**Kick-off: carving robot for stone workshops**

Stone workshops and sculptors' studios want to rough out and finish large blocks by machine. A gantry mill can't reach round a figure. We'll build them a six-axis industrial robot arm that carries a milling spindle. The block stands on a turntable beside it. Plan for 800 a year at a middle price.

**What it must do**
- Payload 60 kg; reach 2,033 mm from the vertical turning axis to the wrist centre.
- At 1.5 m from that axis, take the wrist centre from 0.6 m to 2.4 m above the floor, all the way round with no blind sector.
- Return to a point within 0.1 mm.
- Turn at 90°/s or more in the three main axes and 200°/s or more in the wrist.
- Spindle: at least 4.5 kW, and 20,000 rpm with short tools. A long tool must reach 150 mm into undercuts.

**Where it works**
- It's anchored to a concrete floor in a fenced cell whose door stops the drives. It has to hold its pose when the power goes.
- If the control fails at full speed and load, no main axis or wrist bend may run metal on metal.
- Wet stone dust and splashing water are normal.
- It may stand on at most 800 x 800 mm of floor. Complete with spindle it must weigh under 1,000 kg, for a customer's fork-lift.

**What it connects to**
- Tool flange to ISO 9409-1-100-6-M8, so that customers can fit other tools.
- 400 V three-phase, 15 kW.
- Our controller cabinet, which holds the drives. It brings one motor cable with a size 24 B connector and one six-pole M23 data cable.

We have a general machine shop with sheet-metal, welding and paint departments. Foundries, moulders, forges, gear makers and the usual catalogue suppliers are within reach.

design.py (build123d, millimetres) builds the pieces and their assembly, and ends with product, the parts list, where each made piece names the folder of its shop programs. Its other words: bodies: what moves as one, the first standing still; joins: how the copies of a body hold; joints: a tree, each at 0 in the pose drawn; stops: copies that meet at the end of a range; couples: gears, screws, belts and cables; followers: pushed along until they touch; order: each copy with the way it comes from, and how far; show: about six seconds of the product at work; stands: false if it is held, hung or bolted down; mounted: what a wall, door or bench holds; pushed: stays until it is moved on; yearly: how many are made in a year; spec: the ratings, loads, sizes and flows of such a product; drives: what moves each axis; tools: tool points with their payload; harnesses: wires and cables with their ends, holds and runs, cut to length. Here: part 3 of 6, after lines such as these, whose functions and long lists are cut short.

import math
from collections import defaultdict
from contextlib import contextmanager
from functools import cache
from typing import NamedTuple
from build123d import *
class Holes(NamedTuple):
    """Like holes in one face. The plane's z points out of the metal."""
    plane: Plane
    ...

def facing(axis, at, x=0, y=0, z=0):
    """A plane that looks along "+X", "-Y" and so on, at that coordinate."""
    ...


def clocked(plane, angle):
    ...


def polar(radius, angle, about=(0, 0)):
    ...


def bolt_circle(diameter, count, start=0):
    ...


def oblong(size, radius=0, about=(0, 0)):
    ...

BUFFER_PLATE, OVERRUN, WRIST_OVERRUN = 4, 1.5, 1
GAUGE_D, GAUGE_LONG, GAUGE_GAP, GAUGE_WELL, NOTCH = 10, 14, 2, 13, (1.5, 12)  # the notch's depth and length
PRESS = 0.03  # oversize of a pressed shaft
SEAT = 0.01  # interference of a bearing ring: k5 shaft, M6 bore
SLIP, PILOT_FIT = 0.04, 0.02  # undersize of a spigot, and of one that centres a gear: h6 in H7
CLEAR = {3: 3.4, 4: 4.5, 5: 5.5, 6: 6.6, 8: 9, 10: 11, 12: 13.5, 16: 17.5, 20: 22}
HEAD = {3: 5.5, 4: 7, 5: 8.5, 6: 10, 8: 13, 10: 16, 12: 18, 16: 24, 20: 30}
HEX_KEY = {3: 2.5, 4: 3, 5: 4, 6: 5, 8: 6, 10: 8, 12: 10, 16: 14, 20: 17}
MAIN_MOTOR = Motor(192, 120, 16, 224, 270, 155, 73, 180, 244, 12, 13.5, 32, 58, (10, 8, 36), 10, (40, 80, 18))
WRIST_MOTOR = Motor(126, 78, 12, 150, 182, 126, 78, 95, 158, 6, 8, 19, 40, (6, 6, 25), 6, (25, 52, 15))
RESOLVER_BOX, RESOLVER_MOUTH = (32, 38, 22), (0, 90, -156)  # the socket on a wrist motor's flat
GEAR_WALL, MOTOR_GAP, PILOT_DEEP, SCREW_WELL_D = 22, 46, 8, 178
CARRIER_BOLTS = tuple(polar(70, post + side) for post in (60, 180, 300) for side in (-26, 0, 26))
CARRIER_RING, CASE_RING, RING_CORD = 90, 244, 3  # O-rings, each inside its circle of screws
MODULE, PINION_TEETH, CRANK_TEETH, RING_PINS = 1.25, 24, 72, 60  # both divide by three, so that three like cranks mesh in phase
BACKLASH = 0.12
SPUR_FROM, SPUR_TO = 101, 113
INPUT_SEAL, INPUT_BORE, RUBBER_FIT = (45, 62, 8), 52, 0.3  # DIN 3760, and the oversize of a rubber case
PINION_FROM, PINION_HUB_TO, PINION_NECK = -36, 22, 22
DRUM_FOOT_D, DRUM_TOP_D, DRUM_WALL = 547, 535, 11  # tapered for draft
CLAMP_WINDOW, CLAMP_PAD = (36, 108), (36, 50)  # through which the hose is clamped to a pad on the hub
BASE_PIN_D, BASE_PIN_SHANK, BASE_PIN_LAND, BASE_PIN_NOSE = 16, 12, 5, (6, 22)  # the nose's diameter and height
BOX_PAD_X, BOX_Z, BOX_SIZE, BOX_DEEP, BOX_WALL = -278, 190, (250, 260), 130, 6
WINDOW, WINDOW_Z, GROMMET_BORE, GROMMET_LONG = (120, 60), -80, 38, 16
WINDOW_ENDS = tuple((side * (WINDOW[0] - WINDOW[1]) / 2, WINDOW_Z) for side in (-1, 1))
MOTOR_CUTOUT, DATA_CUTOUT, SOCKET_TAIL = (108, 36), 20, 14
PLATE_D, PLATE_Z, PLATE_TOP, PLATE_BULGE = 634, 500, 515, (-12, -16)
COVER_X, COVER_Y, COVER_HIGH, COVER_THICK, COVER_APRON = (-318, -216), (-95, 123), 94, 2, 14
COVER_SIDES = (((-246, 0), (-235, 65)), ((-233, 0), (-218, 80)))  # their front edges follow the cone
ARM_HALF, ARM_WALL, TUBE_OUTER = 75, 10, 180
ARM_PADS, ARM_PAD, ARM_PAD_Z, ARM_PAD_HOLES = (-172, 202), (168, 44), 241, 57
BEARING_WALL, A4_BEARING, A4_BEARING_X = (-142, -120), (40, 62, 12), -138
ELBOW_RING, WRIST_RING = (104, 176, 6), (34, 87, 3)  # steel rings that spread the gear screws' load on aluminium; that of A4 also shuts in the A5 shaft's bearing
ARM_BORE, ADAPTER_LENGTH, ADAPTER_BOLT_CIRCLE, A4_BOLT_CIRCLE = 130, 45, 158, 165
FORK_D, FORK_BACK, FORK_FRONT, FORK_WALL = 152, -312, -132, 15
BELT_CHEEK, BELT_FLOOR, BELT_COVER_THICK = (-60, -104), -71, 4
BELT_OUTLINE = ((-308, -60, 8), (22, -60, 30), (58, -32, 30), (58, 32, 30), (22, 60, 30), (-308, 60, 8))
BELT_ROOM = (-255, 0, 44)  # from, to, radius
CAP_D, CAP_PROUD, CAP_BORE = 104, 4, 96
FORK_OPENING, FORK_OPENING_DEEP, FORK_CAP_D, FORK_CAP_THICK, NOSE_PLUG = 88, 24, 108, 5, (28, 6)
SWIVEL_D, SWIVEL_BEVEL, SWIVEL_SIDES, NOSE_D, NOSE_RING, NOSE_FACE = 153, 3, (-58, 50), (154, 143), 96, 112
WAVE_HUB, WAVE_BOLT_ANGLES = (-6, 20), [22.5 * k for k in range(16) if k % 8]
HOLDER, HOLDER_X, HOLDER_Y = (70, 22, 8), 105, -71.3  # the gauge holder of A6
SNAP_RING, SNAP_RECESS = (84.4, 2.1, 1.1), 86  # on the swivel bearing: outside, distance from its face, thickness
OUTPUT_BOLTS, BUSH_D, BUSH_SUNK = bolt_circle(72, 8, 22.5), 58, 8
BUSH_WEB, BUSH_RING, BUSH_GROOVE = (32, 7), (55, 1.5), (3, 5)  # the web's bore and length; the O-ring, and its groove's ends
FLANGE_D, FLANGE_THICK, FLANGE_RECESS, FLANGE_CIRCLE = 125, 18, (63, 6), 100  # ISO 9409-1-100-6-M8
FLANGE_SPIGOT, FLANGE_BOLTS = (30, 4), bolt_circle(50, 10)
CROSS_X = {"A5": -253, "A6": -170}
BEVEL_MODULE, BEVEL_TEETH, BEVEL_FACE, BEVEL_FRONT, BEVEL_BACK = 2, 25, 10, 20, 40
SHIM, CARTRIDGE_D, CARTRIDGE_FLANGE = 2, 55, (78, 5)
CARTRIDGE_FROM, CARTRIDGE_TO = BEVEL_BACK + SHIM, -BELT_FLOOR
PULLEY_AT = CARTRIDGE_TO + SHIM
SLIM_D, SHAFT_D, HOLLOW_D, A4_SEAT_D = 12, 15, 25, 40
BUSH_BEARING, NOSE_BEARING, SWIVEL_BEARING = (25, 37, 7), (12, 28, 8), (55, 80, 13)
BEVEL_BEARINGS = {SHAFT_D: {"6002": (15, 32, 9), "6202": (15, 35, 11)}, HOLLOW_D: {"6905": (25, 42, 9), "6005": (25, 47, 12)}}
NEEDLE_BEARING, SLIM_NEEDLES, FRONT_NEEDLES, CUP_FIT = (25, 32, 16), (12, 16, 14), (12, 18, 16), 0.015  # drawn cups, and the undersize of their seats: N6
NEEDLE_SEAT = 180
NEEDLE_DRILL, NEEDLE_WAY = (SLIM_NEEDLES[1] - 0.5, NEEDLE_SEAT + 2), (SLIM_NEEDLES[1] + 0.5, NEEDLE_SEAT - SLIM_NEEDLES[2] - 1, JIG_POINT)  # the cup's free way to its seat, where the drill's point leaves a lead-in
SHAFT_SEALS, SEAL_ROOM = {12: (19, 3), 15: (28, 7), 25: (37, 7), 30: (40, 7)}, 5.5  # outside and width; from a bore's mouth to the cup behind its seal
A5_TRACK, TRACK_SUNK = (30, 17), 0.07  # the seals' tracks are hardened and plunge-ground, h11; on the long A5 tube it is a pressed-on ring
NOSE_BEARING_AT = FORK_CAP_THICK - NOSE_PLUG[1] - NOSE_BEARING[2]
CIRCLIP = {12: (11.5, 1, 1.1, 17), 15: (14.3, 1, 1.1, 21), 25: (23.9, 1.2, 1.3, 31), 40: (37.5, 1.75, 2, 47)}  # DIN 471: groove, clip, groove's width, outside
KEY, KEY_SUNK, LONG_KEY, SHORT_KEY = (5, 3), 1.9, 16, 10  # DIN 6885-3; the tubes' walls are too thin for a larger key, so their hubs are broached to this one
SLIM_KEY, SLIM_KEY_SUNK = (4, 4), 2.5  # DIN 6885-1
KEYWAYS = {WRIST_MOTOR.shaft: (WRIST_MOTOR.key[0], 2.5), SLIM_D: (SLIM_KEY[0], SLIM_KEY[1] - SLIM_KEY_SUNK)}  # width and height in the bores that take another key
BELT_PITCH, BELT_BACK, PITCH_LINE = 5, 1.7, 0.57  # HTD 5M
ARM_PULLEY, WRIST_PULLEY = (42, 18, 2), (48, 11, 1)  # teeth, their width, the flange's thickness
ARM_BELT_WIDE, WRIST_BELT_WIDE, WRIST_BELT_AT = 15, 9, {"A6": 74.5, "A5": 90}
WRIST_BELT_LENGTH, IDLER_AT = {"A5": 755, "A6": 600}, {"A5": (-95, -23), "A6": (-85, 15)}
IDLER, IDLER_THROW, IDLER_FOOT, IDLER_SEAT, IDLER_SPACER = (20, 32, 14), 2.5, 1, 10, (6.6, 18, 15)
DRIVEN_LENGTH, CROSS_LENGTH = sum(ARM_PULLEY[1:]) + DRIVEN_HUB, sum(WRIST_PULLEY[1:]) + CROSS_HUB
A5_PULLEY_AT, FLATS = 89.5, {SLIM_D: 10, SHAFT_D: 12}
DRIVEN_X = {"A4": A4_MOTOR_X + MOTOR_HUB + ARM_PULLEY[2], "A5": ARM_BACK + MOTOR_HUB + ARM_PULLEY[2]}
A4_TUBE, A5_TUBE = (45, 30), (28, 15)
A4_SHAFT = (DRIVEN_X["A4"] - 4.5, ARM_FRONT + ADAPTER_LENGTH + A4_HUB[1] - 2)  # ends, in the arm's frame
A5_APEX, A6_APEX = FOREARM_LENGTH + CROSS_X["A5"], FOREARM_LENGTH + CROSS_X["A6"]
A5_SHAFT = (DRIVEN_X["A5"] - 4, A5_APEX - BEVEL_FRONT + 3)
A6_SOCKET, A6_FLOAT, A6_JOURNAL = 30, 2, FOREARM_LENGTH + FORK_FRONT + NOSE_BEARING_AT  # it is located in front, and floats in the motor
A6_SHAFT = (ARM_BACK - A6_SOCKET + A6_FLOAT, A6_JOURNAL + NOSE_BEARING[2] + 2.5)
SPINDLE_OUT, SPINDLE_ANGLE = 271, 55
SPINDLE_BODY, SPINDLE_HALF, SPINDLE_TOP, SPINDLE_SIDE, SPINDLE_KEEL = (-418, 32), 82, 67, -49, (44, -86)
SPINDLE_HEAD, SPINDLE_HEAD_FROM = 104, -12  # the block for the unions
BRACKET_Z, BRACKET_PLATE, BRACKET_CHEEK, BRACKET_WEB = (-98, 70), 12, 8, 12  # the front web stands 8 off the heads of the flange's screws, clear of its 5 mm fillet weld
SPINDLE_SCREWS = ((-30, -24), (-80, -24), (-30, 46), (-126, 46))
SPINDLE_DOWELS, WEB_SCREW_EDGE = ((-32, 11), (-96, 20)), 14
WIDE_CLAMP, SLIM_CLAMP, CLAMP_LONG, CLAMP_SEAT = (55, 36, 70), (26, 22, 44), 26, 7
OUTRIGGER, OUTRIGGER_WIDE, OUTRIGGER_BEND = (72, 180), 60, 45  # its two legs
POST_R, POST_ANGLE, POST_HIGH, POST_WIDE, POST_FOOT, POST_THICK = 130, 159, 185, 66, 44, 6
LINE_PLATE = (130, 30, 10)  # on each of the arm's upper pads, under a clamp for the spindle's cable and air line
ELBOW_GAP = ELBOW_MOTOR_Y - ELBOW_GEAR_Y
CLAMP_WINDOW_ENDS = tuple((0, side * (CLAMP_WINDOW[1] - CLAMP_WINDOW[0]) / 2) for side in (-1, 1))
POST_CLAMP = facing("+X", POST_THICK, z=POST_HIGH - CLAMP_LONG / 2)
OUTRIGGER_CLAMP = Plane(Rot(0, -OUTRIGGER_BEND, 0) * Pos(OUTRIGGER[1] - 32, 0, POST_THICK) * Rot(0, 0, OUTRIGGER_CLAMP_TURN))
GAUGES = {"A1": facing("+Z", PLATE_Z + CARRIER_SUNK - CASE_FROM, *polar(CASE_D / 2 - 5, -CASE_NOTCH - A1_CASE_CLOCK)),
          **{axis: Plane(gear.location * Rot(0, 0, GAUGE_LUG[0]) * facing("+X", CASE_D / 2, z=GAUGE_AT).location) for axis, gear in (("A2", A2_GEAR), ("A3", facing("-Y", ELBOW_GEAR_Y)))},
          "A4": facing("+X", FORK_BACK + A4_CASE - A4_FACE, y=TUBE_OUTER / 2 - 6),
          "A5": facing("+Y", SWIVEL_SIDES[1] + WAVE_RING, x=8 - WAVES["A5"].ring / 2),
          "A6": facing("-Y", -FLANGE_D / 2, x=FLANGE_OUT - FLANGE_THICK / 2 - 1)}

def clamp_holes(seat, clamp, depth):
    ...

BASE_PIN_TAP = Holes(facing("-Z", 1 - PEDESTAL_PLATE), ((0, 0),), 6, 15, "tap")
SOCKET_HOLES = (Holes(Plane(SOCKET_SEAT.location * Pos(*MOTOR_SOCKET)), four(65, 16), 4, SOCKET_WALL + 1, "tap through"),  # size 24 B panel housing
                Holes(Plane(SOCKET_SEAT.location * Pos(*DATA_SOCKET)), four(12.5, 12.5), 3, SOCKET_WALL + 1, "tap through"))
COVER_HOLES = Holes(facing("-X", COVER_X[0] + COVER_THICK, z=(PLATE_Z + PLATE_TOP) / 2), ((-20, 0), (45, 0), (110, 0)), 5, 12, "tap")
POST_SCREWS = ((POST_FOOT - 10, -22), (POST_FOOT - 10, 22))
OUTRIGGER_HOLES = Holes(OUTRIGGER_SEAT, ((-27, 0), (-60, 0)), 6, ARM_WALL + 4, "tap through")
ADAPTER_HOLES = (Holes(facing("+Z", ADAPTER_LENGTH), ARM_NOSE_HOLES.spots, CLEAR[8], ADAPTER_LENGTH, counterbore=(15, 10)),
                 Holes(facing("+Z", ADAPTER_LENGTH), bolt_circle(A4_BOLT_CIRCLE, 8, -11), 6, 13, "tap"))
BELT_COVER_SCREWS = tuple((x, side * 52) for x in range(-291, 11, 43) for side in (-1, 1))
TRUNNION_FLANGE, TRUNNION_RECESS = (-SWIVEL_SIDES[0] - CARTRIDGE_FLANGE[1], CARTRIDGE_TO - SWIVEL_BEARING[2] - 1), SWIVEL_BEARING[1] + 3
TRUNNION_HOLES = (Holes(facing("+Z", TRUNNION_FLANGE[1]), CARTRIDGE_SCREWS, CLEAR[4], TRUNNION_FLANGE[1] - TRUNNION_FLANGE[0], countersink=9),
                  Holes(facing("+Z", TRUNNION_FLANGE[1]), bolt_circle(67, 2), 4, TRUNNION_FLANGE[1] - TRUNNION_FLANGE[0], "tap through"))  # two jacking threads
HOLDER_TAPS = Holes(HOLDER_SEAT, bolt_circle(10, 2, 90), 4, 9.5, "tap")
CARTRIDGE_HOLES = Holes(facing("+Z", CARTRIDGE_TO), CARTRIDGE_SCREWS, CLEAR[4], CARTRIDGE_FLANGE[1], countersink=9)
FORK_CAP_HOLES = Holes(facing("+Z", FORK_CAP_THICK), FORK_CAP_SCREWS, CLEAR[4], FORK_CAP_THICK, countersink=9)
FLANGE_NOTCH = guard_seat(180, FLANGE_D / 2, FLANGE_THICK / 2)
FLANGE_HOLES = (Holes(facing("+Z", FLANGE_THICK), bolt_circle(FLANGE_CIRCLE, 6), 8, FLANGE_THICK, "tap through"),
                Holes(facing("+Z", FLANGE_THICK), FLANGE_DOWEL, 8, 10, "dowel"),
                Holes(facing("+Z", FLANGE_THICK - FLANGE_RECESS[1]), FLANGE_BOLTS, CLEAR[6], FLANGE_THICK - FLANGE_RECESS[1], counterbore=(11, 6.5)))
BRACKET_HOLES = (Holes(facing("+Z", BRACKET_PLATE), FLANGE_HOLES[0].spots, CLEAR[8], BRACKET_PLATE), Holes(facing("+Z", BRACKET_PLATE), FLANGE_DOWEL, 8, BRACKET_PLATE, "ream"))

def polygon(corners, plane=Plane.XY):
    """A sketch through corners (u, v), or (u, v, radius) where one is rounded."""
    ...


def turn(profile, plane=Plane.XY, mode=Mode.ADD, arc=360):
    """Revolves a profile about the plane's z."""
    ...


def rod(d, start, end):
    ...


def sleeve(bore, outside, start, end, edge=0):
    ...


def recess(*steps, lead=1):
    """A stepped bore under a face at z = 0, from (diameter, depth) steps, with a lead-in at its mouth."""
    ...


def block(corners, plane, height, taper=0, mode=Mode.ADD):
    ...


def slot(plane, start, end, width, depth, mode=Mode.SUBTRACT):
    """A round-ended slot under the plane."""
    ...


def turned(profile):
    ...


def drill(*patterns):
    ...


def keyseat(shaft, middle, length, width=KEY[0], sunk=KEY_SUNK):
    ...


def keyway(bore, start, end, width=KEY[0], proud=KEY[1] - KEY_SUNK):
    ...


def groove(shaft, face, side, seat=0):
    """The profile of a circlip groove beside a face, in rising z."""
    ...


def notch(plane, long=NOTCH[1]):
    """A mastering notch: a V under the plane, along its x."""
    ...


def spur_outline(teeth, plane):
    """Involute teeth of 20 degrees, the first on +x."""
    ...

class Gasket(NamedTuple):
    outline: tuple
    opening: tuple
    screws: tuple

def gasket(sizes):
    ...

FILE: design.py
# ================================================================ Sheet metal; the inside radius of a bend is one thickness
@cache
def make_slot_cover():
    """Closes the harness slot at the back of the column plate."""
    (back, front), (right, left), t, high = COVER_X, COVER_Y, COVER_THICK, COVER_HIGH
    with BuildPart() as cover:
        block(((right, 0), (right + t, 0), (right + t, high - t, t), (left - t, high - t, t), (left - t, 0), (left, 0), (left, high, 2 * t), (right, high, 2 * t)), facing("+X", back + 3 * t), front - back - 3 * t)
        for y, edge in zip((right + t + 1, left + 1), COVER_SIDES):
            block((*edge, (front, high - 4 * t), (front + 1, high - 4 * t), (front + 1, 0)), facing("-Y", y), t + 2, mode=Mode.SUBTRACT)
        block(((back, -COVER_APRON), (back + t, -COVER_APRON), (back + t, high - t, t), (back + 3 * t, high - t), (back + 3 * t, high), (back, high, 2 * t)), facing("-Y", left - 2.5 * t), left - right - 5 * t)
        drill(Holes(facing("-X", back, z=COVER_HOLES.plane.origin.Z - PLATE_TOP), COVER_HOLES.spots, CLEAR[5], t))
    return cover.part


POST_CLAMP_HOLES = clamp_holes(POST_CLAMP, SLIM_CLAMP, POST_THICK)


@cache
def make_hose_post():
    """Holds the hose where it leaves the column."""
    t = POST_THICK
    with BuildPart() as post:
        block(((0, 0, 2 * t), (POST_FOOT, 0), (POST_FOOT, t), (t, t, t), (t, POST_HIGH), (0, POST_HIGH)), facing("-Y", POST_WIDE / 2), POST_WIDE)
        drill(Holes(facing("+Z", t), POST_SCREWS, CLEAR[6], t), POST_CLAMP_HOLES)
    return post.part


OUTRIGGER_CLAMP_HOLES = clamp_holes(OUTRIGGER_CLAMP, SLIM_CLAMP, POST_THICK)


@cache
def make_hose_outrigger():
    """Holds the hose under the wrist motors, clear of the elbow's stop."""
    t, (foot, reach) = POST_THICK, OUTRIGGER
    tip = polar(reach, OUTRIGGER_BEND)
    with BuildPart() as outrigger:
        block(((-foot, 0), (0, 0, 2 * t), tip, polar(t, OUTRIGGER_BEND + 90, tip), (-t * math.tan(math.radians(OUTRIGGER_BEND / 2)), t, t), (-foot, t)), facing("-Y", OUTRIGGER_WIDE / 2), OUTRIGGER_WIDE)
        drill(Holes(facing("+Z", t), OUTRIGGER_HOLES.spots, CLEAR[6], t), OUTRIGGER_CLAMP_HOLES)
    return outrigger.part


LINE_PLATE_HOLES = Holes(facing("+Z", LINE_PLATE[2]), ((-ARM_PAD_HOLES, 0), (ARM_PAD_HOLES, 0)), CLEAR[8], LINE_PLATE[2], countersink=18)


@cache
def make_line_plate():
    """Carries a clamp for the spindle's cable and air line on top of the arm."""
    with BuildPart() as plate:
        block(oblong(LINE_PLATE[:2], 4), Plane.XY, LINE_PLATE[2])
        drill(LINE_PLATE_HOLES, clamp_holes(facing("+Z", LINE_PLATE[2]), SLIM_CLAMP, LINE_PLATE[2]))
    return plate.part


def pressure_ring(sizes, spots, d):
    with BuildPart() as ring:
        turn(sleeve(*sizes[:2], 0, sizes[2]))
        drill(Holes(facing("+Z", sizes[2]), spots, CLEAR[d], sizes[2]))
    return ring.part


@cache
def make_elbow_pressure_ring():
    return pressure_ring(ELBOW_RING, CARRIER_BOLTS, 16)


@cache
def make_wrist_pressure_ring():
    return pressure_ring(WRIST_RING, OUTPUT_BOLTS, 8)


HOLDER_HOLES = (Holes(facing("+Z", HOLDER[2]), HOLDER_TAPS.spots, CLEAR[4], HOLDER[2], countersink=9),
                Holes(facing("+Z", HOLDER[2]), ((GAUGES["A6"].origin.X - HOLDER_X, 0),), GAUGE_D, HOLDER[2], "tap through"))


@cache
def make_gauge_holder():
    """Brings the gauge of A6 over the tool flange's rim."""
    with BuildPart() as holder:
        block(oblong(HOLDER[:2], 4, (HOLDER[0] / 2 - 7, 0)), Plane.XY, HOLDER[2])
        drill(*HOLDER_HOLES)
    return holder.part


@cache
def make_belt_cover():
    with BuildPart() as cover:
        block(BELT_OUTLINE, Plane.XY, BELT_COVER_THICK)
        drill(Holes(facing("+Z", BELT_COVER_THICK), BELT_COVER_SCREWS, CLEAR[5], BELT_COVER_THICK))
    return cover.part


BELT_GASKET = Gasket(BELT_OUTLINE, oblong((BELT_ROOM[1] - BELT_ROOM[0] + 2 * BELT_ROOM[2], 2 * BELT_ROOM[2]), BELT_ROOM[2] - 2, (sum(BELT_ROOM[:2]) / 2, 0)), BELT_COVER_SCREWS)


@cache
def make_belt_gasket():
    return gasket(BELT_GASKET)


# ================================================================ Turned pieces
SHAFT_END = MAIN_MOTOR.shaft_length - MOTOR_GAP
PINION_HUB, PINION_TIP = INPUT_SEAL[0], MODULE * (PINION_TEETH + 2)
MAIN_KEY_SUNK = 5  # DIN 6885-1, 10 x 8
EXTENSION = ELBOW_GAP - MOTOR_GAP


def motor_socket(start, grind=0):
    """The bore that goes on a main motor's shaft, from its floor to its mouth, with room for the keyway's chips."""
    bore, floor = MAIN_MOTOR.shaft + 0.02 - 2 * grind, start + SHAFT_END - PINION_FROM
    return (CLEAR[10], floor), (bore + 7.6, floor), (bore + 7.6, floor - 4), (bore, floor - 4), (bore, start, 0.8)


def pinion_profile(grind=0):
    hub = PINION_HUB + 2 * grind
    return ((hub, PINION_FROM, 0.5), (hub, PINION_HUB_TO, 2), (PINION_NECK, PINION_HUB_TO + 3), (PINION_NECK, SPUR_FROM - 5), (PINION_TIP, SPUR_FROM - 1), (PINION_TIP, SPUR_TO, 0.8),
            (CLEAR[10], SPUR_TO), *motor_socket(PINION_FROM, grind))


@cache
def make_input_pinion():
    """On a main motor's shaft; it drives the three cranks of a main gear. The lip seal runs on its ground hub."""
    with BuildPart() as pinion:
        turn(pinion_profile())
        with BuildSketch(facing("+Z", SPUR_FROM - 6)) as gaps:
            Circle(PINION_TIP)
            add(spur_outline(PINION_TEETH, Plane.XY), mode=Mode.SUBTRACT)
        extrude(gaps.sketch, SPUR_TO - SPUR_FROM + 6, mode=Mode.SUBTRACT)
        keyway(MAIN_MOTOR.shaft, PINION_FROM, SHAFT_END - 3, MAIN_MOTOR.key[0], MAIN_MOTOR.key[1] - MAIN_KEY_SUNK)
    return pinion.part


EXTENSION_PROFILE = ((50, PINION_FROM - EXTENSION, 0.5), (50, PINION_FROM - 1, 1), (MAIN_MOTOR.shaft, PINION_FROM - 1), (MAIN_MOTOR.shaft, SHAFT_END, 1), (CLEAR[10], SHAFT_END), *motor_socket(PINION_FROM - EXTENSION))
MAIN_KEY_AT = SHAFT_END - 5 - MAIN_MOTOR.key[2] / 2


@cache
def make_shaft_extension():
    """Brings the A3 motor's shaft across the arm housing."""
    with BuildPart() as extension:
        turn(EXTENSION_PROFILE)
        keyway(MAIN_MOTOR.shaft, PINION_FROM - EXTENSION, SHAFT_END - EXTENSION - 3, MAIN_MOTOR.key[0], MAIN_MOTOR.key[1] - MAIN_KEY_SUNK)
        keyseat(MAIN_MOTOR.shaft, MAIN_KEY_AT, MAIN_MOTOR.key[2], MAIN_MOTOR.key[0], MAIN_KEY_SUNK)
    return extension.part


ADAPTER_PROFILE = ((ARM_BORE - PILOT_FIT, -8, 1), (ARM_BORE - PILOT_FIT, 0), (TUBE_OUTER, 0, 0.5), (TUBE_OUTER, ADAPTER_LENGTH, 0.5), (ARM_BORE, ADAPTER_LENGTH, 1), (ARM_BORE, ADAPTER_LENGTH - 7), (ARM_BORE - 10, ADAPTER_LENGTH - 7), (ARM_BORE - 10, -8))


@cache
def make_wrist_adapter():
    """The wrist's rear housing, between the forearm and the A4 gear."""
    with BuildPart() as adapter:
        turn(ADAPTER_PROFILE)
        drill(*ADAPTER_HOLES)
    return adapter.part


BUSH_LENGTH = BUSH_SUNK + FORK_WALL
BUSH_SHOULDER, BUSH_OUTSIDE = BUSH_LENGTH - BUSH_BEARING[2], BUSH_D - PILOT_FIT
BUSH_SEAL_SEAT = (SHAFT_SEALS[A5_TRACK[0]][0], BUSH_SHOULDER - BUSH_WEB[1])
CENTRING_PROFILE = ((BUSH_OUTSIDE, 0, 0.8), (BUSH_OUTSIDE, BUSH_GROOVE[0]), *((BUSH_D - 1.6 * BUSH_RING[1], z) for z in BUSH_GROOVE), (BUSH_OUTSIDE, BUSH_GROOVE[1]), (BUSH_OUTSIDE, BUSH_LENGTH, 1.2),
                    (BUSH_BEARING[1] - SEAT, BUSH_LENGTH, 0.5), (BUSH_BEARING[1] - SEAT, BUSH_SHOULDER), (BUSH_WEB[0], BUSH_SHOULDER, 0.5), (BUSH_WEB[0], BUSH_SEAL_SEAT[1]), BUSH_SEAL_SEAT, (BUSH_SEAL_SEAT[0], 0, 0.5))


@cache
def make_centring_bush():
    """Slips into the fork and the output of the A4 or A5 gear, captive under the pressure ring; a puller's claws grip behind its web.
    At A4 it holds the A5 shaft's bearing and seal, at A5 a sealing cap."""
    return turned(CENTRING_PROFILE)


def seal_web(d):
    """Where the web between a bevel shaft's bearings starts and ends."""
    near, far = BEVEL_BEARINGS[d].values()
    return CARTRIDGE_FROM + near[2], CARTRIDGE_TO - far[2]


def bevel_bore(d):
    """A bearing seat at each end and the seal's seat in the web, in falling z."""
    (near, far), (start, end), seal = (sizes[1] - SEAT for sizes in BEVEL_BEARINGS[d].values()), seal_web(d), SHAFT_SEALS[d][0]
    return (far, CARTRIDGE_TO, 0.5), (far, end), (seal, end, 0.5), (seal, start), (near, start), (near, CARTRIDGE_FROM, 0.5)


CARTRIDGE_PROFILE = ((CARTRIDGE_D - PILOT_FIT, CARTRIDGE_FROM, 0.8), (CARTRIDGE_D - PILOT_FIT, CARTRIDGE_TO - CARTRIDGE_FLANGE[1]), (CARTRIDGE_FLANGE[0], CARTRIDGE_TO - CARTRIDGE_FLANGE[1], 0.3), (CARTRIDGE_FLANGE[0], CARTRIDGE_TO, 0.3),
                     *bevel_bore(SHAFT_D))


@cache
def make_bearing_cartridge():
    """Holds a bevel shaft on two ball bearings, with an oil seal between them."""
    with BuildPart() as cartridge:
        turn(CARTRIDGE_PROFILE)
        drill(CARTRIDGE_HOLES)
    return cartridge.part


TRUNNION_PROFILE = ((CARTRIDGE_D - PILOT_FIT, CARTRIDGE_FROM, 0.8), (CARTRIDGE_D - PILOT_FIT, TRUNNION_FLANGE[0]), *((CARTRIDGE_FLANGE[0], z, 0.3) for z in TRUNNION_FLANGE),
                    (SWIVEL_BEARING[0] - PILOT_FIT, TRUNNION_FLANGE[1]), (SWIVEL_BEARING[0] - PILOT_FIT, CARTRIDGE_TO, 0.5), *bevel_bore(HOLLOW_D))


@cache
def make_trunnion():
    """The swivel housing's journal, which floats in the belt cheek's bearing; the A6 hollow shaft runs inside it."""
    with BuildPart() as trunnion:
        turn(TRUNNION_PROFILE)
        drill(*TRUNNION_HOLES)
    return trunnion.part


FORK_CAP_PROFILE = ((FORK_OPENING - SLIP, -NOSE_BEARING[2], 0.8), (FORK_OPENING - SLIP, 0), (FORK_CAP_D, 0, 0.3), (FORK_CAP_D, FORK_CAP_THICK, 0.8),
                    (NOSE_BEARING[1] - SEAT, FORK_CAP_THICK, 0.5), (NOSE_BEARING[1] - SEAT, NOSE_BEARING_AT), (25, NOSE_BEARING_AT), (25, NOSE_BEARING_AT - 2.5), (38, NOSE_BEARING_AT - 2.5, 0.5), (38, -NOSE_BEARING[2]))


@cache
def make_fork_cap():
    """Shuts the fork's gear room and holds the bearing that takes the A6 mitre gear's thrust."""
    with BuildPart() as cap:
        turn(FORK_CAP_PROFILE)
        drill(FORK_CAP_HOLES)
    return cap.part


CHEEK_CAP_PROFILE = ((CAP_BORE + 3 * PRESS, -6, 0.8), (CAP_BORE + 3 * PRESS, 0), (CAP_D, 0), (CAP_D, CAP_PROUD + 1, 0.8), (0, CAP_PROUD + 1), (0, 1), (CAP_BORE - 6, 1), (CAP_BORE - 6, -6))


@cache
def make_cheek_cap():
    """Covers the screws of the A5 gear."""
    return turned(CHEEK_CAP_PROFILE)

FLANGE_PROFILE = ((0, -FLANGE_SPIGOT[1]), (FLANGE_SPIGOT[0] - SLIP, -FLANGE_SPIGOT[1], 0.5), (FLANGE_SPIGOT[0] - SLIP, 0), (FLANGE_D, 0, 1), (FLANGE_D, FLANGE_THICK, 1),
                  (FLANGE_RECESS[0], FLANGE_THICK, 0.5), (FLANGE_RECESS[0], FLANGE_THICK - FLANGE_RECESS[1]), (0, FLANGE_THICK - FLANGE_RECESS[1]))


@cache
def make_tool_flange():
    """ISO 9409-1-100-6-M8."""
    with BuildPart() as flange:
        turn(FLANGE_PROFILE)
        drill(*FLANGE_HOLES)
        notch(FLANGE_NOTCH, FLANGE_THICK + 2)
    return flange.part


class Shaft(NamedTuple):
    """A turned profile with keyseats (diameter, middle, length), and two flats from some z to its end."""
    profile: tuple
    keys: tuple
    flats: tuple = ()


def shaft(sizes):
    with BuildPart() as piece:
        turn(sizes.profile)
        for seat in sizes.keys:
            keyseat(*seat)
        if sizes.flats:
            d = sizes.keys[0][0]
            for side in (-1, 1):
                block(oblong((10, 2 * d), about=(side * (FLATS[d] / 2 + 5), 0)), facing("+Z", sizes.flats[0]), sizes.flats[1] - sizes.flats[0], mode=Mode.SUBTRACT)
    return piece.part


def seal_mouth(needles):
    """From a bore's mouth, as (diameter, depth): the seal's own seat, and the lead-in to that of a drawn cup."""
    seal = SHAFT_SEALS[SLIM_D][0]
    return (seal, 0, 0.3), (seal, SEAL_ROOM - 1.5), (needles[1] + 0.5, SEAL_ROOM - 1.5), (needles[1] - CUP_FIT, SEAL_ROOM - 0.5)


def needle_seat(mouth, inward, *entry):
    """One end of the A5 tube's bore: its entry, the free way for a cup, the reamed seat, and the drill's run-out behind it."""
    (free, far, angle), (drilled, end), reamed = NEEDLE_WAY, NEEDLE_DRILL, SLIM_NEEDLES[1] - CUP_FIT
    lead = (free - reamed) / 2 / math.tan(math.radians(angle / 2))
    steps = (*entry, (free, entry[-1][1] if entry else 0), (free, far), (reamed, far + lead), (reamed, NEEDLE_SEAT), (drilled, NEEDLE_SEAT), (drilled, end), (A5_TUBE[1], end))
    return tuple((d, mouth + inward * depth, *edge) for d, depth, *edge in steps)


def seal_track(d):
    """It lies under the bearing seats, so that a bearing passes without scoring it."""
    start, end = seal_web(d)
    return (d + SEAT, start), (d - TRACK_SUNK, start + 0.5), (d - TRACK_SUNK, end - 0.5), (d + SEAT, end)


def bevel_head(d):
    """The head that a bevel gear bears on, the grinding wheel's run-out, and the shaft as far as its outer bearing."""
    return (d + 4.5, BEVEL_FRONT - 3, 0.5), (d + 4.5, BEVEL_FRONT), *groove(d, BEVEL_FRONT, 1, SEAT)[1:], *seal_track(d)


BEVEL_KEY = (BEVEL_FRONT + BEVEL_BACK) / 2 + 1
NARROW = sum(WRIST_PULLEY[1:])
CROSS_END, HOLLOW_END = PULLEY_AT + CROSS_LENGTH, PULLEY_AT + NARROW
A5_INPUT_END, A6_INPUT_END = -(SWIVEL_SIDES[1] + WAVE_HUB[1] - 0.3), NOSE_FACE + WAVE_HUB[1] - 0.3
A5_JOURNAL = A5_APEX - BEVEL_BACK - 2 * SHIM - BUSH_BEARING[2]
A4_SHOULDER, A5_SHOULDER = A4_BEARING_X + A4_BEARING[2], A5_JOURNAL - A5_TRACK[1]
A5_RACE = (DRIVEN_X["A5"] + DRIVEN_LENGTH + 1, A5_SHAFT[0] + 56)  # hardened and ground for the needles
SHAFTS = {
    "cross": Shaft(((0, BEVEL_FRONT - 3), *bevel_head(SHAFT_D), *groove(SHAFT_D, CROSS_END, 1, SEAT), (SHAFT_D + SEAT, CROSS_END + 3, 0.5), (0, CROSS_END + 3)),
                   ((SHAFT_D, BEVEL_KEY, LONG_KEY), (SHAFT_D, PULLEY_AT + CROSS_LENGTH / 2, LONG_KEY))),
    "hollow": Shaft((*bevel_head(HOLLOW_D), *groove(HOLLOW_D, HOLLOW_END, 1, SEAT), (HOLLOW_D + SEAT, HOLLOW_END + 2.6, 0.3), (SLIM_NEEDLES[1] - CUP_FIT, HOLLOW_END + 2.6, 0.5),
                     *((d, BEVEL_FRONT - 3 + depth, *edge) for d, depth, *edge in reversed(seal_mouth(SLIM_NEEDLES)))),
                    ((HOLLOW_D, BEVEL_KEY, LONG_KEY), (HOLLOW_D, PULLEY_AT + NARROW / 2, SHORT_KEY))),
    "A5 input": Shaft(((0, A5_INPUT_END), (SLIM_D, A5_INPUT_END, 0.8), *groove(SLIM_D, A5_PULLEY_AT, -1), *groove(SLIM_D, A5_PULLEY_AT + NARROW, 1),
                       (SLIM_D, A5_PULLEY_AT + NARROW + 2.3, 0.3), (0, A5_PULLEY_AT + NARROW + 2.3)),
                      ((SLIM_D, A5_PULLEY_AT + NARROW / 2, SHORT_KEY, SLIM_KEY[0], SLIM_KEY_SUNK),), (A5_INPUT_END, -(SWIVEL_SIDES[1] + WAVE_HUB[0]))),
    "A6 input": Shaft(((0, BEVEL_FRONT - 3), *bevel_head(SHAFT_D), *groove(SHAFT_D, PULLEY_AT, 1, SEAT), (SHAFT_D + SEAT, A6_INPUT_END, 0.8), (0, A6_INPUT_END)),
                      ((SHAFT_D, BEVEL_KEY, LONG_KEY),), (NOSE_FACE + WAVE_HUB[0], A6_INPUT_END)),
    "A4 drive": Shaft(((A4_SEAT_D + SEAT, A4_SHAFT[0], 0.5), *groove(A4_SEAT_D, DRIVEN_X["A4"], -1, SEAT), (A4_SEAT_D + SEAT, A4_SHOULDER), (A4_TUBE[0], A4_SHOULDER, 0.3), (A4_TUBE[0], A4_SHAFT[1] - 36, 0.5),
                       (A4_SEAT_D - 0.02, A4_SHAFT[1] - 36), (A4_SEAT_D - 0.02, A4_SHAFT[1], 1), (A4_TUBE[1], A4_SHAFT[1]),
                       (A4_TUBE[1], A4_SHAFT[0] + NEEDLE_BEARING[2]), (NEEDLE_BEARING[1] - PRESS, A4_SHAFT[0] + NEEDLE_BEARING[2]), (NEEDLE_BEARING[1] - PRESS, A4_SHAFT[0], 0.5)),
                      ((A4_SEAT_D, DRIVEN_X["A4"] + DRIVEN_LENGTH / 2, LONG_KEY), (A4_SEAT_D, A4_SHAFT[1] - LONG_KEY, LONG_KEY))),
    "A5 drive": Shaft(((HOLLOW_D, A5_SHAFT[0], 0.5), *groove(HOLLOW_D, DRIVEN_X["A5"], -1), *groove(HOLLOW_D, DRIVEN_X["A5"] + DRIVEN_LENGTH, 1), (HOLLOW_D, A5_RACE[1]), (A5_TUBE[0], A5_RACE[1] + 3),
                       (A5_TUBE[0], A5_SHOULDER, 0.3), (HOLLOW_D + SEAT, A5_SHOULDER), *groove(HOLLOW_D, A5_APEX - BEVEL_FRONT, 1, SEAT), (HOLLOW_D + SEAT, A5_SHAFT[1], 0.5),
                       *needle_seat(A5_SHAFT[1], -1, *seal_mouth(FRONT_NEEDLES), (FRONT_NEEDLES[1] - CUP_FIT, SEAL_ROOM + FRONT_NEEDLES[2])), *reversed(needle_seat(A5_SHAFT[0], 1))),
                      ((HOLLOW_D, DRIVEN_X["A5"] + DRIVEN_LENGTH / 2, LONG_KEY), (HOLLOW_D, A5_APEX - BEVEL_KEY, LONG_KEY))),
    "A6 drive": Shaft(((0, A6_SHAFT[0]), (SLIM_D, A6_SHAFT[0], 0.8), *groove(SLIM_D, A6_APEX - BEVEL_BACK, -1), *groove(SLIM_D, A6_APEX - BEVEL_FRONT, 1),
                       *groove(SLIM_D, A6_JOURNAL, -1), *groove(SLIM_D, A6_JOURNAL + NOSE_BEARING[2], 1), (SLIM_D, A6_SHAFT[1], 0.3), (0, A6_SHAFT[1])),
                      ((SLIM_D, A6_SHAFT[0] + A6_SOCKET / 2, LONG_KEY, SLIM_KEY[0], SLIM_KEY_SUNK), (SLIM_D, A6_APEX - BEVEL_KEY + 1, LONG_KEY, SLIM_KEY[0], SLIM_KEY_SUNK))),
}
A5_INPUT_TAP = Holes(facing("-Z", A5_INPUT_END), ((0, 0),), 5, 11, "tap")
A6_INPUT_TAP = A5_INPUT_TAP._replace(plane=facing("+Z", A6_INPUT_END))


@cache
def make_cross_shaft():
    """Turns the A5 or the A6 drive across the fork, to its belt."""
    return shaft(SHAFTS["cross"])


@cache
def make_a6_hollow_shaft():
    """Brings the A6 drive along the A5 axis into the swivel housing."""
    return shaft(SHAFTS["hollow"])


@cache
def make_a5_input_shaft():
    """Runs through the swivel housing to the A5 gear."""
    with BuildPart() as piece:
        add(shaft(SHAFTS["A5 input"]))
        drill(A5_INPUT_TAP)
    return piece.part


@cache
def make_a6_input_shaft():
    with BuildPart() as piece:
        add(shaft(SHAFTS["A6 input"]))
        drill(A6_INPUT_TAP)
    return piece.part


@cache
def make_a4_drive_shaft():
    """The outermost of the three shafts in the forearm."""
    return shaft(SHAFTS["A4 drive"])


@cache
def make_a5_drive_shaft():
    return shaft(SHAFTS["A5 drive"])


@cache
def make_a6_drive_shaft():
    return shaft(SHAFTS["A6 drive"])


# ================================================================ Spindle bracket: a weldment that is open to the left, and a screwed cheek
def on_spindle(along, up):
    """A point of the spindle's side view, in the flange's x and z."""
    return polar(up, SPINDLE_ANGLE + 90, polar(along, SPINDLE_ANGLE, (SPINDLE_OUT, 0)))


def spindle_level(up, z):
    """Where a line along the spindle, at that height, crosses the flange's z."""
    start = on_spindle(0, up)
    return start[0] + (z - start[1]) / math.tan(math.radians(SPINDLE_ANGLE)), z


CHEEK_FRONT = (BRACKET_Z[1] - on_spindle(0, SPINDLE_HEAD)[1]) / math.sin(math.radians(SPINDLE_ANGLE))  # the seam runs square across the spindle from where the bracket meets its head
CHEEK_OUTLINE = ((BRACKET_PLATE, BRACKET_Z[0]), spindle_level(SPINDLE_SIDE + 6, BRACKET_Z[0]), on_spindle(CHEEK_FRONT, SPINDLE_SIDE + 6), on_spindle(CHEEK_FRONT, SPINDLE_HEAD), (BRACKET_PLATE, BRACKET_Z[1]))
CHEEK_HOLES = tuple(on_spindle(*spot) for spot in SPINDLE_SCREWS)
WEB_WIDE = 2 * (SPINDLE_HALF - BRACKET_CHEEK)
WEB_LENGTH = {"front": round(spindle_level(SPINDLE_HEAD, BRACKET_Z[1] - BRACKET_WEB)[0]) - BRACKET_PLATE - 1, "rear": round(spindle_level(SPINDLE_TOP, BRACKET_Z[0])[0]) - BRACKET_PLATE - 1}
BRACKET_PLAN = oblong((2 * SPINDLE_HALF, BRACKET_Z[1] - BRACKET_Z[0]), about=(0, sum(BRACKET_Z) / 2))
BRACKET_SPIGOT = (FLANGE_RECESS[0] - SLIP, FLANGE_RECESS[1] - 2)
WEB_Z = {"front": BRACKET_Z[1] - BRACKET_WEB, "rear": BRACKET_Z[0]}
WEB_TAPS = {which: Holes(facing("+Y", WEB_WIDE / 2, z=BRACKET_WEB / 2), tuple((x, 0) for x in (WEB_SCREW_EDGE, length / 2, length - WEB_SCREW_EDGE)), 6, 10, "tap") for which, length in WEB_LENGTH.items()}
WEB_SCREW_HOLES = Holes(facing("+Z", BRACKET_CHEEK), tuple((BRACKET_PLATE + x, -WEB_Z[which] - BRACKET_WEB / 2) for which, taps in WEB_TAPS.items() for x, _ in taps.spots), CLEAR[6], BRACKET_CHEEK)
CHEEK_DOWELS = Holes(facing("+Z", BRACKET_CHEEK), tuple(on_spindle(*spot) for spot in SPINDLE_DOWELS), 8, BRACKET_CHEEK, "ream")


@cache
def make_bracket_plate():
    with BuildPart() as plate:
        block(BRACKET_PLAN, Plane.XY, BRACKET_PLATE)
        turn(((0, 0), (BRACKET_SPIGOT[0], 0), (BRACKET_SPIGOT[0], -BRACKET_SPIGOT[1], 0.5), (0, -BRACKET_SPIGOT[1])))  # ISO 9409-1-100-6-M8
        drill(*BRACKET_HOLES)
    return plate.part


def cheek_holes(hand):
    return Holes(facing("+Z", BRACKET_CHEEK), tuple((x, hand * z) for x, z in CHEEK_HOLES), CLEAR[8], BRACKET_CHEEK, countersink=18)


@cache
def make_right_bracket_cheek():
    with BuildPart() as cheek:
        block(CHEEK_OUTLINE, Plane.XY, BRACKET_CHEEK)
        drill(cheek_holes(1), CHEEK_DOWELS)
    return cheek.part


@cache
def make_left_bracket_cheek():
    """It comes off to reach the flange's screws, while the spindle stays on its dowels."""
    with BuildPart() as cheek:
        with BuildSketch():
            mirror(polygon(CHEEK_OUTLINE), Plane.XZ)
        extrude(amount=BRACKET_CHEEK, dir=(0, 0, 1))
        drill(cheek_holes(-1), WEB_SCREW_HOLES)
    return cheek.part


def bracket_web(which):
    with BuildPart() as web:
        Box(WEB_LENGTH[which], WEB_WIDE, BRACKET_WEB, align=(Align.MIN, Align.CENTER, Align.MIN))
        drill(WEB_TAPS[which])
    return web.part


@cache
def make_front_bracket_web():
    return bracket_web("front")


@cache
def make_rear_bracket_web():
    return bracket_web("rear")


# ================================================================ Standard parts
@cache
def make_screw(standard, d, length):
    heads = {"ISO4762": (((d, 0), (HEAD[d], 0), (HEAD[d], d, d / 10), (0, d)), HEX_KEY[d]),
             "ISO7380": (((d, 0), (1.9 * d, 0), (1.9 * d, 0.1 * d), (1.5 * d, 0.36 * d), (0.8 * d, 0.55 * d), (0, 0.55 * d)), 0.6 * d),
             "ISO10642": (((d, -0.62 * d), (2.24 * d, 0), (0, 0)), 0.62 * d)}
    head, key = heads[standard]
    with BuildPart() as screw:
        turn(((0, -length), (d, -length, d / 10), *head))
        with BuildSketch(facing("+Z", head[-1][1])):
            RegularPolygon(key / 2, 6, major_radius=False)
        extrude(amount=-0.4 * d, mode=Mode.SUBTRACT)
    return screw.part


@cache
def make_ring(bore, outside, width):
    """A washer, shim, bush or bearing ring."""
    return turned(sleeve(bore, outside, 0, width))


def raceway(d, width):
    """The balls' groove in an inner ring of that diameter, in rising z."""
    return (d, 0.35 * width), (d - 0.2 * width, 0.5 * width), (d, 0.65 * width)


def make_inner_ring(bore, outside, width):
    land = bore + 0.32 * (outside - bore)
    return turned(((bore, 0), (land, 0), *raceway(land, width), (land, width), (bore, width)))


def make_outer_ring(bore, outside, width):
    """With the balls and shields, which stand back from its faces."""
    inner, land = bore + 0.32 * (outside - bore) + 0.1, outside - 0.3 * (outside - bore)
    return turned(((inner, 0.3), (land, 0.3), (land, 0), (outside, 0), (outside, width), (land, width), (land, width - 0.3), (inner, width - 0.3), *reversed(raceway(inner, width))))


def make_swivel_outer_ring():
    """With its snap ring."""
    (_, outside, width), (ring, back, thick) = SWIVEL_BEARING, SNAP_RING
    with BuildPart() as piece:
        add(make_outer_ring(*SWIVEL_BEARING))
        turn(sleeve(outside - 2, ring, width - back - thick, width - back))
    return piece.part


@cache
def make_circlip(shaft_d):
    root, thick, _, outside = CIRCLIP[shaft_d]
    with BuildPart() as clip:
        turn(sleeve(root, outside, 0, thick), clocked(Plane.XY, 195), arc=330)
    return clip.part


@cache
def make_key(width, height, length):
    """DIN 6885 A: it lies along z, and stands on x = 0."""
    with BuildPart() as key:
        slot(facing("+X", height), (0, (width - length) / 2), (0, (length - width) / 2), width, height, Mode.ADD)
    return key.part


@cache
def make_dowel(d, length):
    return turned(((0, 0), (d, 0, d / 10), (d, length, d / 10), (0, length)))


@cache
def make_o_ring(bore, cord=RING_CORD):
    with BuildPart() as ring:
        Torus((bore + cord) / 2, cord / 2)
    return ring.part


@cache
def make_lip_seal():
    bore, outside, width = INPUT_SEAL[0], INPUT_SEAL[1] + RUBBER_FIT, INPUT_SEAL[2]
    return turned(((bore + 2, -width), (outside, -width), (outside, 0), (outside - 3, 0), (outside - 3, 2 - width), (bore + 5, 2 - width), (bore + 5, -1), (bore + 2, -1), (bore, -2.5), (bore, -3), (bore + 2, -5)))


@cache
def make_shaft_seal(bore):
    (outside, width), lip = SHAFT_SEALS[bore], bore - TRACK_SUNK
    return turned(((bore + 1, 0), (outside + RUBBER_FIT, 0), (outside + RUBBER_FIT, width), (bore + 2, width), (lip, 1), (lip, 0.5)))


@cache
def make_track_ring():
    return turned(((HOLLOW_D, 0, 0.3), (A5_TRACK[0], 0, 0.8), (*A5_TRACK, 0.8), (HOLLOW_D, A5_TRACK[1], 0.3)))


@cache
def make_sealing_cap(bore, depth):
    """A steel cup in a rubber skin 0.8 thick, which the bore squeezes by a fifth."""
    d = bore + RUBBER_FIT
    return turned(((0, -depth), (d, -depth, 1), (d, 0), (d - 6, 0), (d - 6, 2.5 - depth), (0, 2.5 - depth)))


@cache
def make_oil_plug(d, length):
    with BuildPart() as plug:
        turn(((0, -length), (d, -length, 1), (d, 0), (0, 0)))
        with BuildSketch():
            RegularPolygon(d / 4, 6, major_radius=False)
        extrude(amount=-5, mode=Mode.SUBTRACT)
    return plug.part


@cache
def make_buffer(sizes):
    rise = sizes.hollow / 2 - math.sqrt(max(sizes.hollow ** 2 - sizes.long ** 2, 0)) / 2
    with BuildPart() as buffer:
        block(oblong((sizes.wide, sizes.long), 5), Plane.XY, sizes.thick + rise)
        if sizes.hollow:
            turn(rod(sizes.hollow, -sizes.wide, sizes.wide), facing("+X", 0, z=sizes.thick + sizes.hollow / 2 - 0.1), Mode.SUBTRACT)
        high = sizes.thick + rise
        drill(Holes(facing("+Z", high), sizes.spots, CLEAR[sizes.screw], high, counterbore=(HEAD[sizes.screw] + 1, high - BUFFER_PLATE)))
    return buffer.part


@cache
def make_gauge_cartridge():
    """Its pin stands back until the probe is screwed in; a cap with a hexagon socket keeps the dirt out."""
    top = GAUGE_GAP + GAUGE_LONG
    with BuildPart() as cartridge:
        turn(((0, 0.5), (3, GAUGE_GAP), (GAUGE_D, GAUGE_GAP, 0.8), (GAUGE_D, top, 0.5), (0, top)))
        with BuildSketch(facing("+Z", top)):
            RegularPolygon(2, 6, major_radius=False)
        extrude(amount=-3, mode=Mode.SUBTRACT)
    return cartridge.part


@cache
def make_locating_pin(flat_sided):
    """A long nose finds the hole from 5 mm aside, and the short land cannot wedge. A screw from below pulls its shoulder onto the pedestal."""
    (nose, high), land, shank, foot = BASE_PIN_NOSE, BASE_PIN_D - SLIP, BASE_PIN_SHANK - SLIP, BASE_PIN_TAP.plane.origin.Z
    with BuildPart() as pin:
        turn(((0, foot), (shank, foot, 1), (shank, 0), (land, 0), (land, BASE_PIN_LAND), (nose, high, 1), (0, high)))
        drill(BASE_PIN_TAP)
        for side in (-1, 1) if flat_sided else ():
            block(oblong((2 * BASE_PIN_D, 6), about=(0, side * BASE_PIN_D / 2)), Plane.XY, high, mode=Mode.SUBTRACT)
    return pin.part


@cache
def make_oil_fitting(across, high):
    """The filler tube or the drain valve of the A1 gear: an M12 stud, a hexagon, and a hollow body under a cap."""
    with BuildPart() as fitting:
        turn(((0, -12), (12, -12, 1), (12, 0), (across - 2, 0), (across - 2, high - 8), (across, high - 8), (across, high, 1), (0, high)))
        with BuildSketch(facing("+Z", high - 16)):
            RegularPolygon(across / 2 - 0.5, 6, major_radius=False, rotation=30)
        extrude(amount=7)
        turn(((0, -12), (6, -12), (6, 3), (across - 5, 3), (across - 5, high - 3), (0, high - 3)), mode=Mode.SUBTRACT)
    return fitting.part


@cache
def make_window_plug():
    with BuildPart() as plug:
        slot(facing("+Z", -3), *CLAMP_WINDOW_ENDS, CLAMP_WINDOW[0] + 4 * RUBBER_FIT, DRUM_WALL - 3, Mode.ADD)
        slot(facing("+Z", -6), *CLAMP_WINDOW_ENDS, CLAMP_WINDOW[0] - 6, DRUM_WALL)
    return plug.part


@cache
def make_grommet():
    """It is slit, and closes round the laid harness."""
    with BuildPart() as grommet:
        slot(facing("+Z", BOX_WALL), *WINDOW_ENDS, WINDOW[1] + 4 * RUBBER_FIT, BOX_WALL, Mode.ADD)
        slot(facing("+Z", BOX_WALL + 3), *WINDOW_ENDS, WINDOW[1] + 8, 3, Mode.ADD)
        turn(rod(GROMMET_BORE + 12, 0, GROMMET_LONG), facing("+Z", 0, y=WINDOW_Z))
        turn(rod(GROMMET_BORE, 0, GROMMET_LONG), facing("+Z", 0, y=WINDOW_Z), Mode.SUBTRACT)
    return grommet.part


@cache
def make_hose_clamp(bore, middle, spacing, keep):
    """The saddle or the cap of a block clamp."""
    with BuildPart() as clamp:
        half = spacing / 2 + 8
        block(((-half, 0), (half, 0), (half, 2 * middle, 2), (-half, 2 * middle, 2)), facing("-Y", CLAMP_LONG / 2), CLAMP_LONG)
        turn(rod(bore, -CLAMP_LONG, CLAMP_LONG), facing("-Y", 0, z=middle), Mode.SUBTRACT)
        drill(Holes(facing("+Z", 2 * middle), ((-spacing / 2, 0), (spacing / 2, 0)), CLEAR[6], 2 * middle, counterbore=(11, middle - CLAMP_SEAT)))
        split(bisect_by=facing("+Z", middle), keep=keep)
    return clamp.part


def pulley_d(teeth):
    return teeth * BELT_PITCH / math.pi - 2 * PITCH_LINE


@cache
def make_pulley(sizes, bore, hub):
    """A toothed pulley: from z = 0 its hub, one flange and its teeth."""
    teeth, wide, flange = sizes
    d, length = pulley_d(teeth), hub + flange + wide
    with BuildPart() as pulley:
        with BuildSketch(facing("+Z", hub + flange)):
            Circle(d / 2)
            with PolarLocations(d / 2 - 0.5, teeth):
                Circle(1.6, mode=Mode.SUBTRACT)
        extrude(amount=wide)
        turn(rod(d + 5, hub, hub + flange))
        if hub:
            turn(rod(min(bore + 12, 47), 0, hub))
        turn(rod(bore + 0.02, 0, length), mode=Mode.SUBTRACT)
        keyway(bore, 0, length, *KEYWAYS.get(bore, ()))
    return pulley.part


@cache
def make_belt(teeth, centres, wide):
    """The back of a toothed belt round two like pulleys."""
    with BuildPart() as belt:
        with BuildSketch():
            SlotCenterPoint((centres / 2, 0), (0, 0), pulley_d(teeth) + 2 * BELT_BACK)
            SlotCenterPoint((centres / 2, 0), (0, 0), pulley_d(teeth) + 0.02, mode=Mode.SUBTRACT)
        extrude(amount=wide)
    return belt.part


def wrist_belt_face(axis, rise):
    """What a wrist belt encloses, so far above its pulleys' teeth: one span is straight, and the other is bent in by the roller."""
    (x, z), ends = IDLER_AT[axis], ((CROSS_X[axis], 0), (0, 0))
    pulley, roller, side = pulley_d(WRIST_PULLEY[0]) / 2 + rise, IDLER[1] / 2 + BELT_BACK + 0.01 - rise, math.copysign(1, z)
    leave = [math.degrees(math.atan2(z, x - end[0]) + hand * side * math.acos((pulley + roller) / math.dist(end, (x, z)))) for end, hand in zip(ends, (1, -1))]
    with BuildSketch() as face:
        with BuildLine():
            wraps = [ThreePointArc(*[polar(pulley, a, end) for a in (-90 * side, far, angle)]) for end, far, angle in zip(ends, (180, 0), leave)]
            bend = ThreePointArc(*[polar(-roller, a, (x, z)) for a in (leave[0], 90 * side, leave[1])])
            Line(wraps[0] @ 0, wraps[1] @ 0)
            for share, wrap in enumerate(wraps):
                Line(wrap @ 1, bend @ share)
        make_face()
    return face.sketch


@cache
def make_wrist_belt(axis):
    """Its origin lies on A5."""
    with BuildPart() as belt:
        for rise, mode in ((BELT_BACK, Mode.ADD), (0.01, Mode.SUBTRACT)):
            extrude(wrist_belt_face(axis, rise), WRIST_BELT_WIDE, dir=(0, 0, 1), mode=mode)
    return belt.part


@cache
def make_idler_hub():
    """A spanner turns it about its screw until the belt is tight, and the screw then clamps it."""
    bore, _, wide = IDLER
    top = IDLER_FOOT + wide
    with BuildPart() as hub:
        turn(((0, 0), (bore + 3, 0), (bore + 3, IDLER_FOOT - 0.05), (bore, IDLER_FOOT - 0.05), (bore, top + 0.05), (0, top + 0.05)))
        with BuildSketch(facing("+Z", top + 0.05)):
            RegularPolygon(11, 6, major_radius=False)
        extrude(amount=2.5)
        drill(Holes(facing("+Z", top + 3), ((IDLER_THROW, 0),), CLEAR[6], top + 3, counterbore=(11, top + 3 - IDLER_SEAT)))
    return hub.part


@cache
def make_mitre_gear(bore):
    """Its cone's apex is the origin, and a tooth lies on +x."""
    m, radius, slant = BEVEL_MODULE, BEVEL_MODULE * BEVEL_TEETH / 2, math.sqrt(0.5)
    back_cone = radius / slant
    toe, base = 1 - BEVEL_FACE / back_cone, back_cone * math.cos(math.radians(20))

    def flank(height, side, size):
        rolled = [math.tan(a) - a for a in (math.radians(20), math.acos(min(base / (back_cone + height), 1)))]
        half = ((math.pi * m / 2 + BACKLASH) / 2 / back_cone - rolled[0] + rolled[1]) * (back_cone + height)
        return Vector(radius + height * slant, side * half, radius - height * slant).rotate(Axis.Z, 180 / BEVEL_TEETH) * size

    tip = (2 * (radius + m * slant), radius - m * slant)
    with BuildPart() as gap:
        heights = (-1.25 * m, -0.5 * m, 0.3 * m, 1.15 * m)
        loft([Face(Wire.make_polygon([flank(h, side, size) for side in (-1, 1) for h in heights[::side]])) for size in (toe - 0.08, 1.05)], ruled=True)
    with BuildPart() as gear:
        turn(((bore + 0.02, BEVEL_FRONT), (2 * (2 * radius * toe - BEVEL_FRONT), BEVEL_FRONT), (tip[0] * toe, tip[1] * toe), tip, (40, 2 * radius - 20), (40, BEVEL_BACK, 0.5), (bore + 0.02, BEVEL_BACK)))
        with PolarLocations(0, BEVEL_TEETH):
            add(gap.part, mode=Mode.SUBTRACT)
        keyway(bore, BEVEL_FRONT, BEVEL_BACK, *KEYWAYS.get(bore, ()))
    return gear.part


@cache
def make_motor_socket():
    """Heavy-duty panel housing, size 24 B, into which the wired insert latches from behind."""
    with BuildPart() as socket:
        block(oblong((140, 44), 4), Plane.XY, 4)
        block(oblong((120, 43), 5), Plane.XY, 28)
        block(oblong((MOTOR_CUTOUT[0] - 2, MOTOR_CUTOUT[1] - 2)), Plane.XY, 28, mode=Mode.SUBTRACT)
        block(oblong(MOTOR_CUTOUT), facing("+Z", 8), 20, mode=Mode.SUBTRACT)
        drill(Holes(facing("+Z", 4), SOCKET_HOLES[0].spots, CLEAR[4], 4))
    return socket.part


@cache
def make_motor_insert():
    """Six modules: 3 poles of 40 A each for A1 to A3, twice 6 of 16 A for the wrist, and 12 of 10 A for the brakes. The frame carries the earth bar."""
    modules = (*[(4, 1, 3)] * 3, *[(2.5, 2, 3)] * 2, (1.6, 2, 6))  # pin, columns, rows
    with BuildPart() as insert:
        block(oblong((MOTOR_CUTOUT[0] - 2, MOTOR_CUTOUT[1] - 2), 1), facing("+Z", -SOCKET_TAIL), SOCKET_TAIL + 12)
        for z in (-2, 8):
            block(oblong((MOTOR_CUTOUT[0] - 0.6, MOTOR_CUTOUT[1] - 8)), facing("+Z", z), 2)
        for k, (pin, columns, rows) in enumerate(modules):
            with Locations((14.7 * (k - 2.5), 0, 17)), GridLocations(6, 27 / rows, columns, rows):
                Cylinder(pin / 2, 10)
        bar = facing("-Z", -SOCKET_TAIL - 7, y=MOTOR_CUTOUT[1] / 2 + 3)
        block(oblong((90, 10)), bar.offset(-9), 9)
        drill(Holes(bar, tuple((8 * k - 36, -1) for k in range(10)), 4, 6))
    return insert.part


@cache
def make_data_socket():
    """Round M23 panel socket."""
    with BuildPart() as socket:
        block(oblong((32, 32), 3), Plane.XY, 3)
        turn(((0, -SOCKET_TAIL), (DATA_CUTOUT - 1, -SOCKET_TAIL), (DATA_CUTOUT - 1, 1), (23, 1), (23, 22), (20, 22), (20, 10), (0, 10)))
        drill(Holes(facing("+Z", 3), SOCKET_HOLES[1].spots, CLEAR[3], 3))
    return socket.part


# ================================================================ Servomotors: the flange's face is z = 0 and the shaft points to +z
def octagon(across, flat):
    return tuple((v, -u) if k % 2 else (u, v) for k, sign in enumerate((1, -1, -1, 1)) for u, v in ((sign * across / 2, -sign * flat / 2), (sign * across / 2, sign * flat / 2)))


def motor_inside(motor):
    """The frame's bore, the air gap's diameter, and where the winding ends and the brake starts."""
    return motor.across - 14, round(0.55 * motor.across), motor.bearing[2] + 44 - motor.body


@cache
def make_motor_frame(motor):
    bore, _, _ = motor_inside(motor)
    journal, seat, wide = motor.bearing
    with BuildPart() as frame:
        block(octagon(motor.across, motor.flat), facing("+Z", -motor.body), motor.body)
        block(oblong((motor.across, motor.across), 0.8 * motor.bolt), facing("+Z", -motor.flange), motor.flange)
        turn(((0, 0), (motor.pilot - PILOT_FIT, 0), (motor.pilot - PILOT_FIT, 3.5, 0.5), (0, 3.5)))
        turn(((0, 4), (journal + 12, 4), (journal + 12, -4), (seat, -4), (seat, -4 - wide), (bore, -4 - wide), (bore, wide - motor.body), (seat, wide - motor.body), (seat, -motor.body), (0, -motor.body)), mode=Mode.SUBTRACT)
        drill(Holes(facing("-Z", -motor.flange), bolt_circle(motor.bolt_circle, 4, 45), motor.bolt_hole, motor.flange))
    return frame.part


@cache
def make_motor_cap(motor):
    with BuildPart() as cap:
        block(octagon(motor.cap_across, motor.cap_flat), facing("+Z", -motor.length), motor.length - motor.body)
        if motor == WRIST_MOTOR:
            wide, high, long = RESOLVER_BOX
            block(oblong((wide, high), 4, (0, motor.across / 2 + high / 2 - 1)), facing("+Z", RESOLVER_MOUTH[2] + 6), long)
            turn(rod(18, 0, 6), facing("+Z", RESOLVER_MOUTH[2], *RESOLVER_MOUTH[:2]))
            block(oblong((wide - 8, 6), about=(0, motor.across / 2 + 2)), facing("+Z", RESOLVER_MOUTH[2]), 6)
            block(octagon(motor.across, motor.flat), facing("+Z", -motor.body), long, mode=Mode.SUBTRACT)
        turn(((0, -motor.body), (motor.bearing[1] - 8, -motor.body), (motor.bearing[1] - 8, -motor.body - 18), (motor.cap_across - 12, -motor.body - 18), (motor.cap_across - 12, 4 - motor.length), (0, 4 - motor.length)), mode=Mode.SUBTRACT)
    return cap.part


@cache
def make_motor_stator(motor):
    bore, gap, end = motor_inside(motor)
    front = -6 - motor.bearing[2]
    return turned(((gap + 8, front), (bore - 14, front, 3), (bore - 14, front - 12), (bore, front - 12), (bore, end + 12), (bore - 14, end + 12), (bore - 14, end, 3), (gap + 8, end), (gap + 8, end + 12), (gap + 1, end + 12), (gap + 1, front - 12), (gap + 8, front - 12)))


def motor_key_at(motor):
    return motor.shaft_length - 5 - motor.key[2] / 2

@cache
def make_motor_rotor(motor, hollow=False):
    """With its magnets and its key. The A6 motor has a blind hollow shaft, into which the drive shaft plugs."""
    _, gap, end = motor_inside(motor)
    journal, front, tail = motor.bearing[0], -18 - motor.bearing[2], -motor.body - 20
    with BuildPart() as rotor:
        turn(((0, tail), (journal, tail), (journal, end + 12), (gap - 1, end + 12), (gap - 1, front), (journal, front), (journal, 0), (0, 0)))
        if hollow:
            turn(recess((SLIM_D + 0.02, A6_SOCKET), lead=0.5), mode=Mode.SUBTRACT)
            keyway(SLIM_D, -A6_SOCKET, 0, *KEYWAYS[SLIM_D])
        else:
            turn(((0, 0), (motor.shaft, 0), (motor.shaft, motor.shaft_length, 1), (motor.end_screw, motor.shaft_length), (motor.end_screw, motor.shaft_length - 24), (0, motor.shaft_length - 24)))
            add(Pos(motor.shaft / 2 - 0.625 * motor.key[1], 0, motor_key_at(motor)) * make_key(*motor.key))
    return rotor.part


@cache
def make_motor_brake(motor):
    """Closed by its magnets, released by 24 V."""
    _, gap, end = motor_inside(motor)
    hub, back = motor.bearing[0] + 0.4, motor.bearing[2] - motor.body
    return turned(((hub + 20, back), (gap + 20, back), (gap + 20, end - 14), (gap, end - 14), (gap, end - 12), (gap + 16, end - 12), (gap + 16, end - 4), (hub, end - 4), (hub, end - 14), (hub + 20, end - 14)))


@cache
def make_motor_resolver(motor):
    return turned(sleeve(motor.bearing[0] + 0.6, motor.bearing[1] - 8, -motor.body - 18, -motor.body - 2))


@cache
def make_motor_bearing(motor):
    journal, seat, wide = motor.bearing
    return make_ring(journal + 0.06, seat, wide)
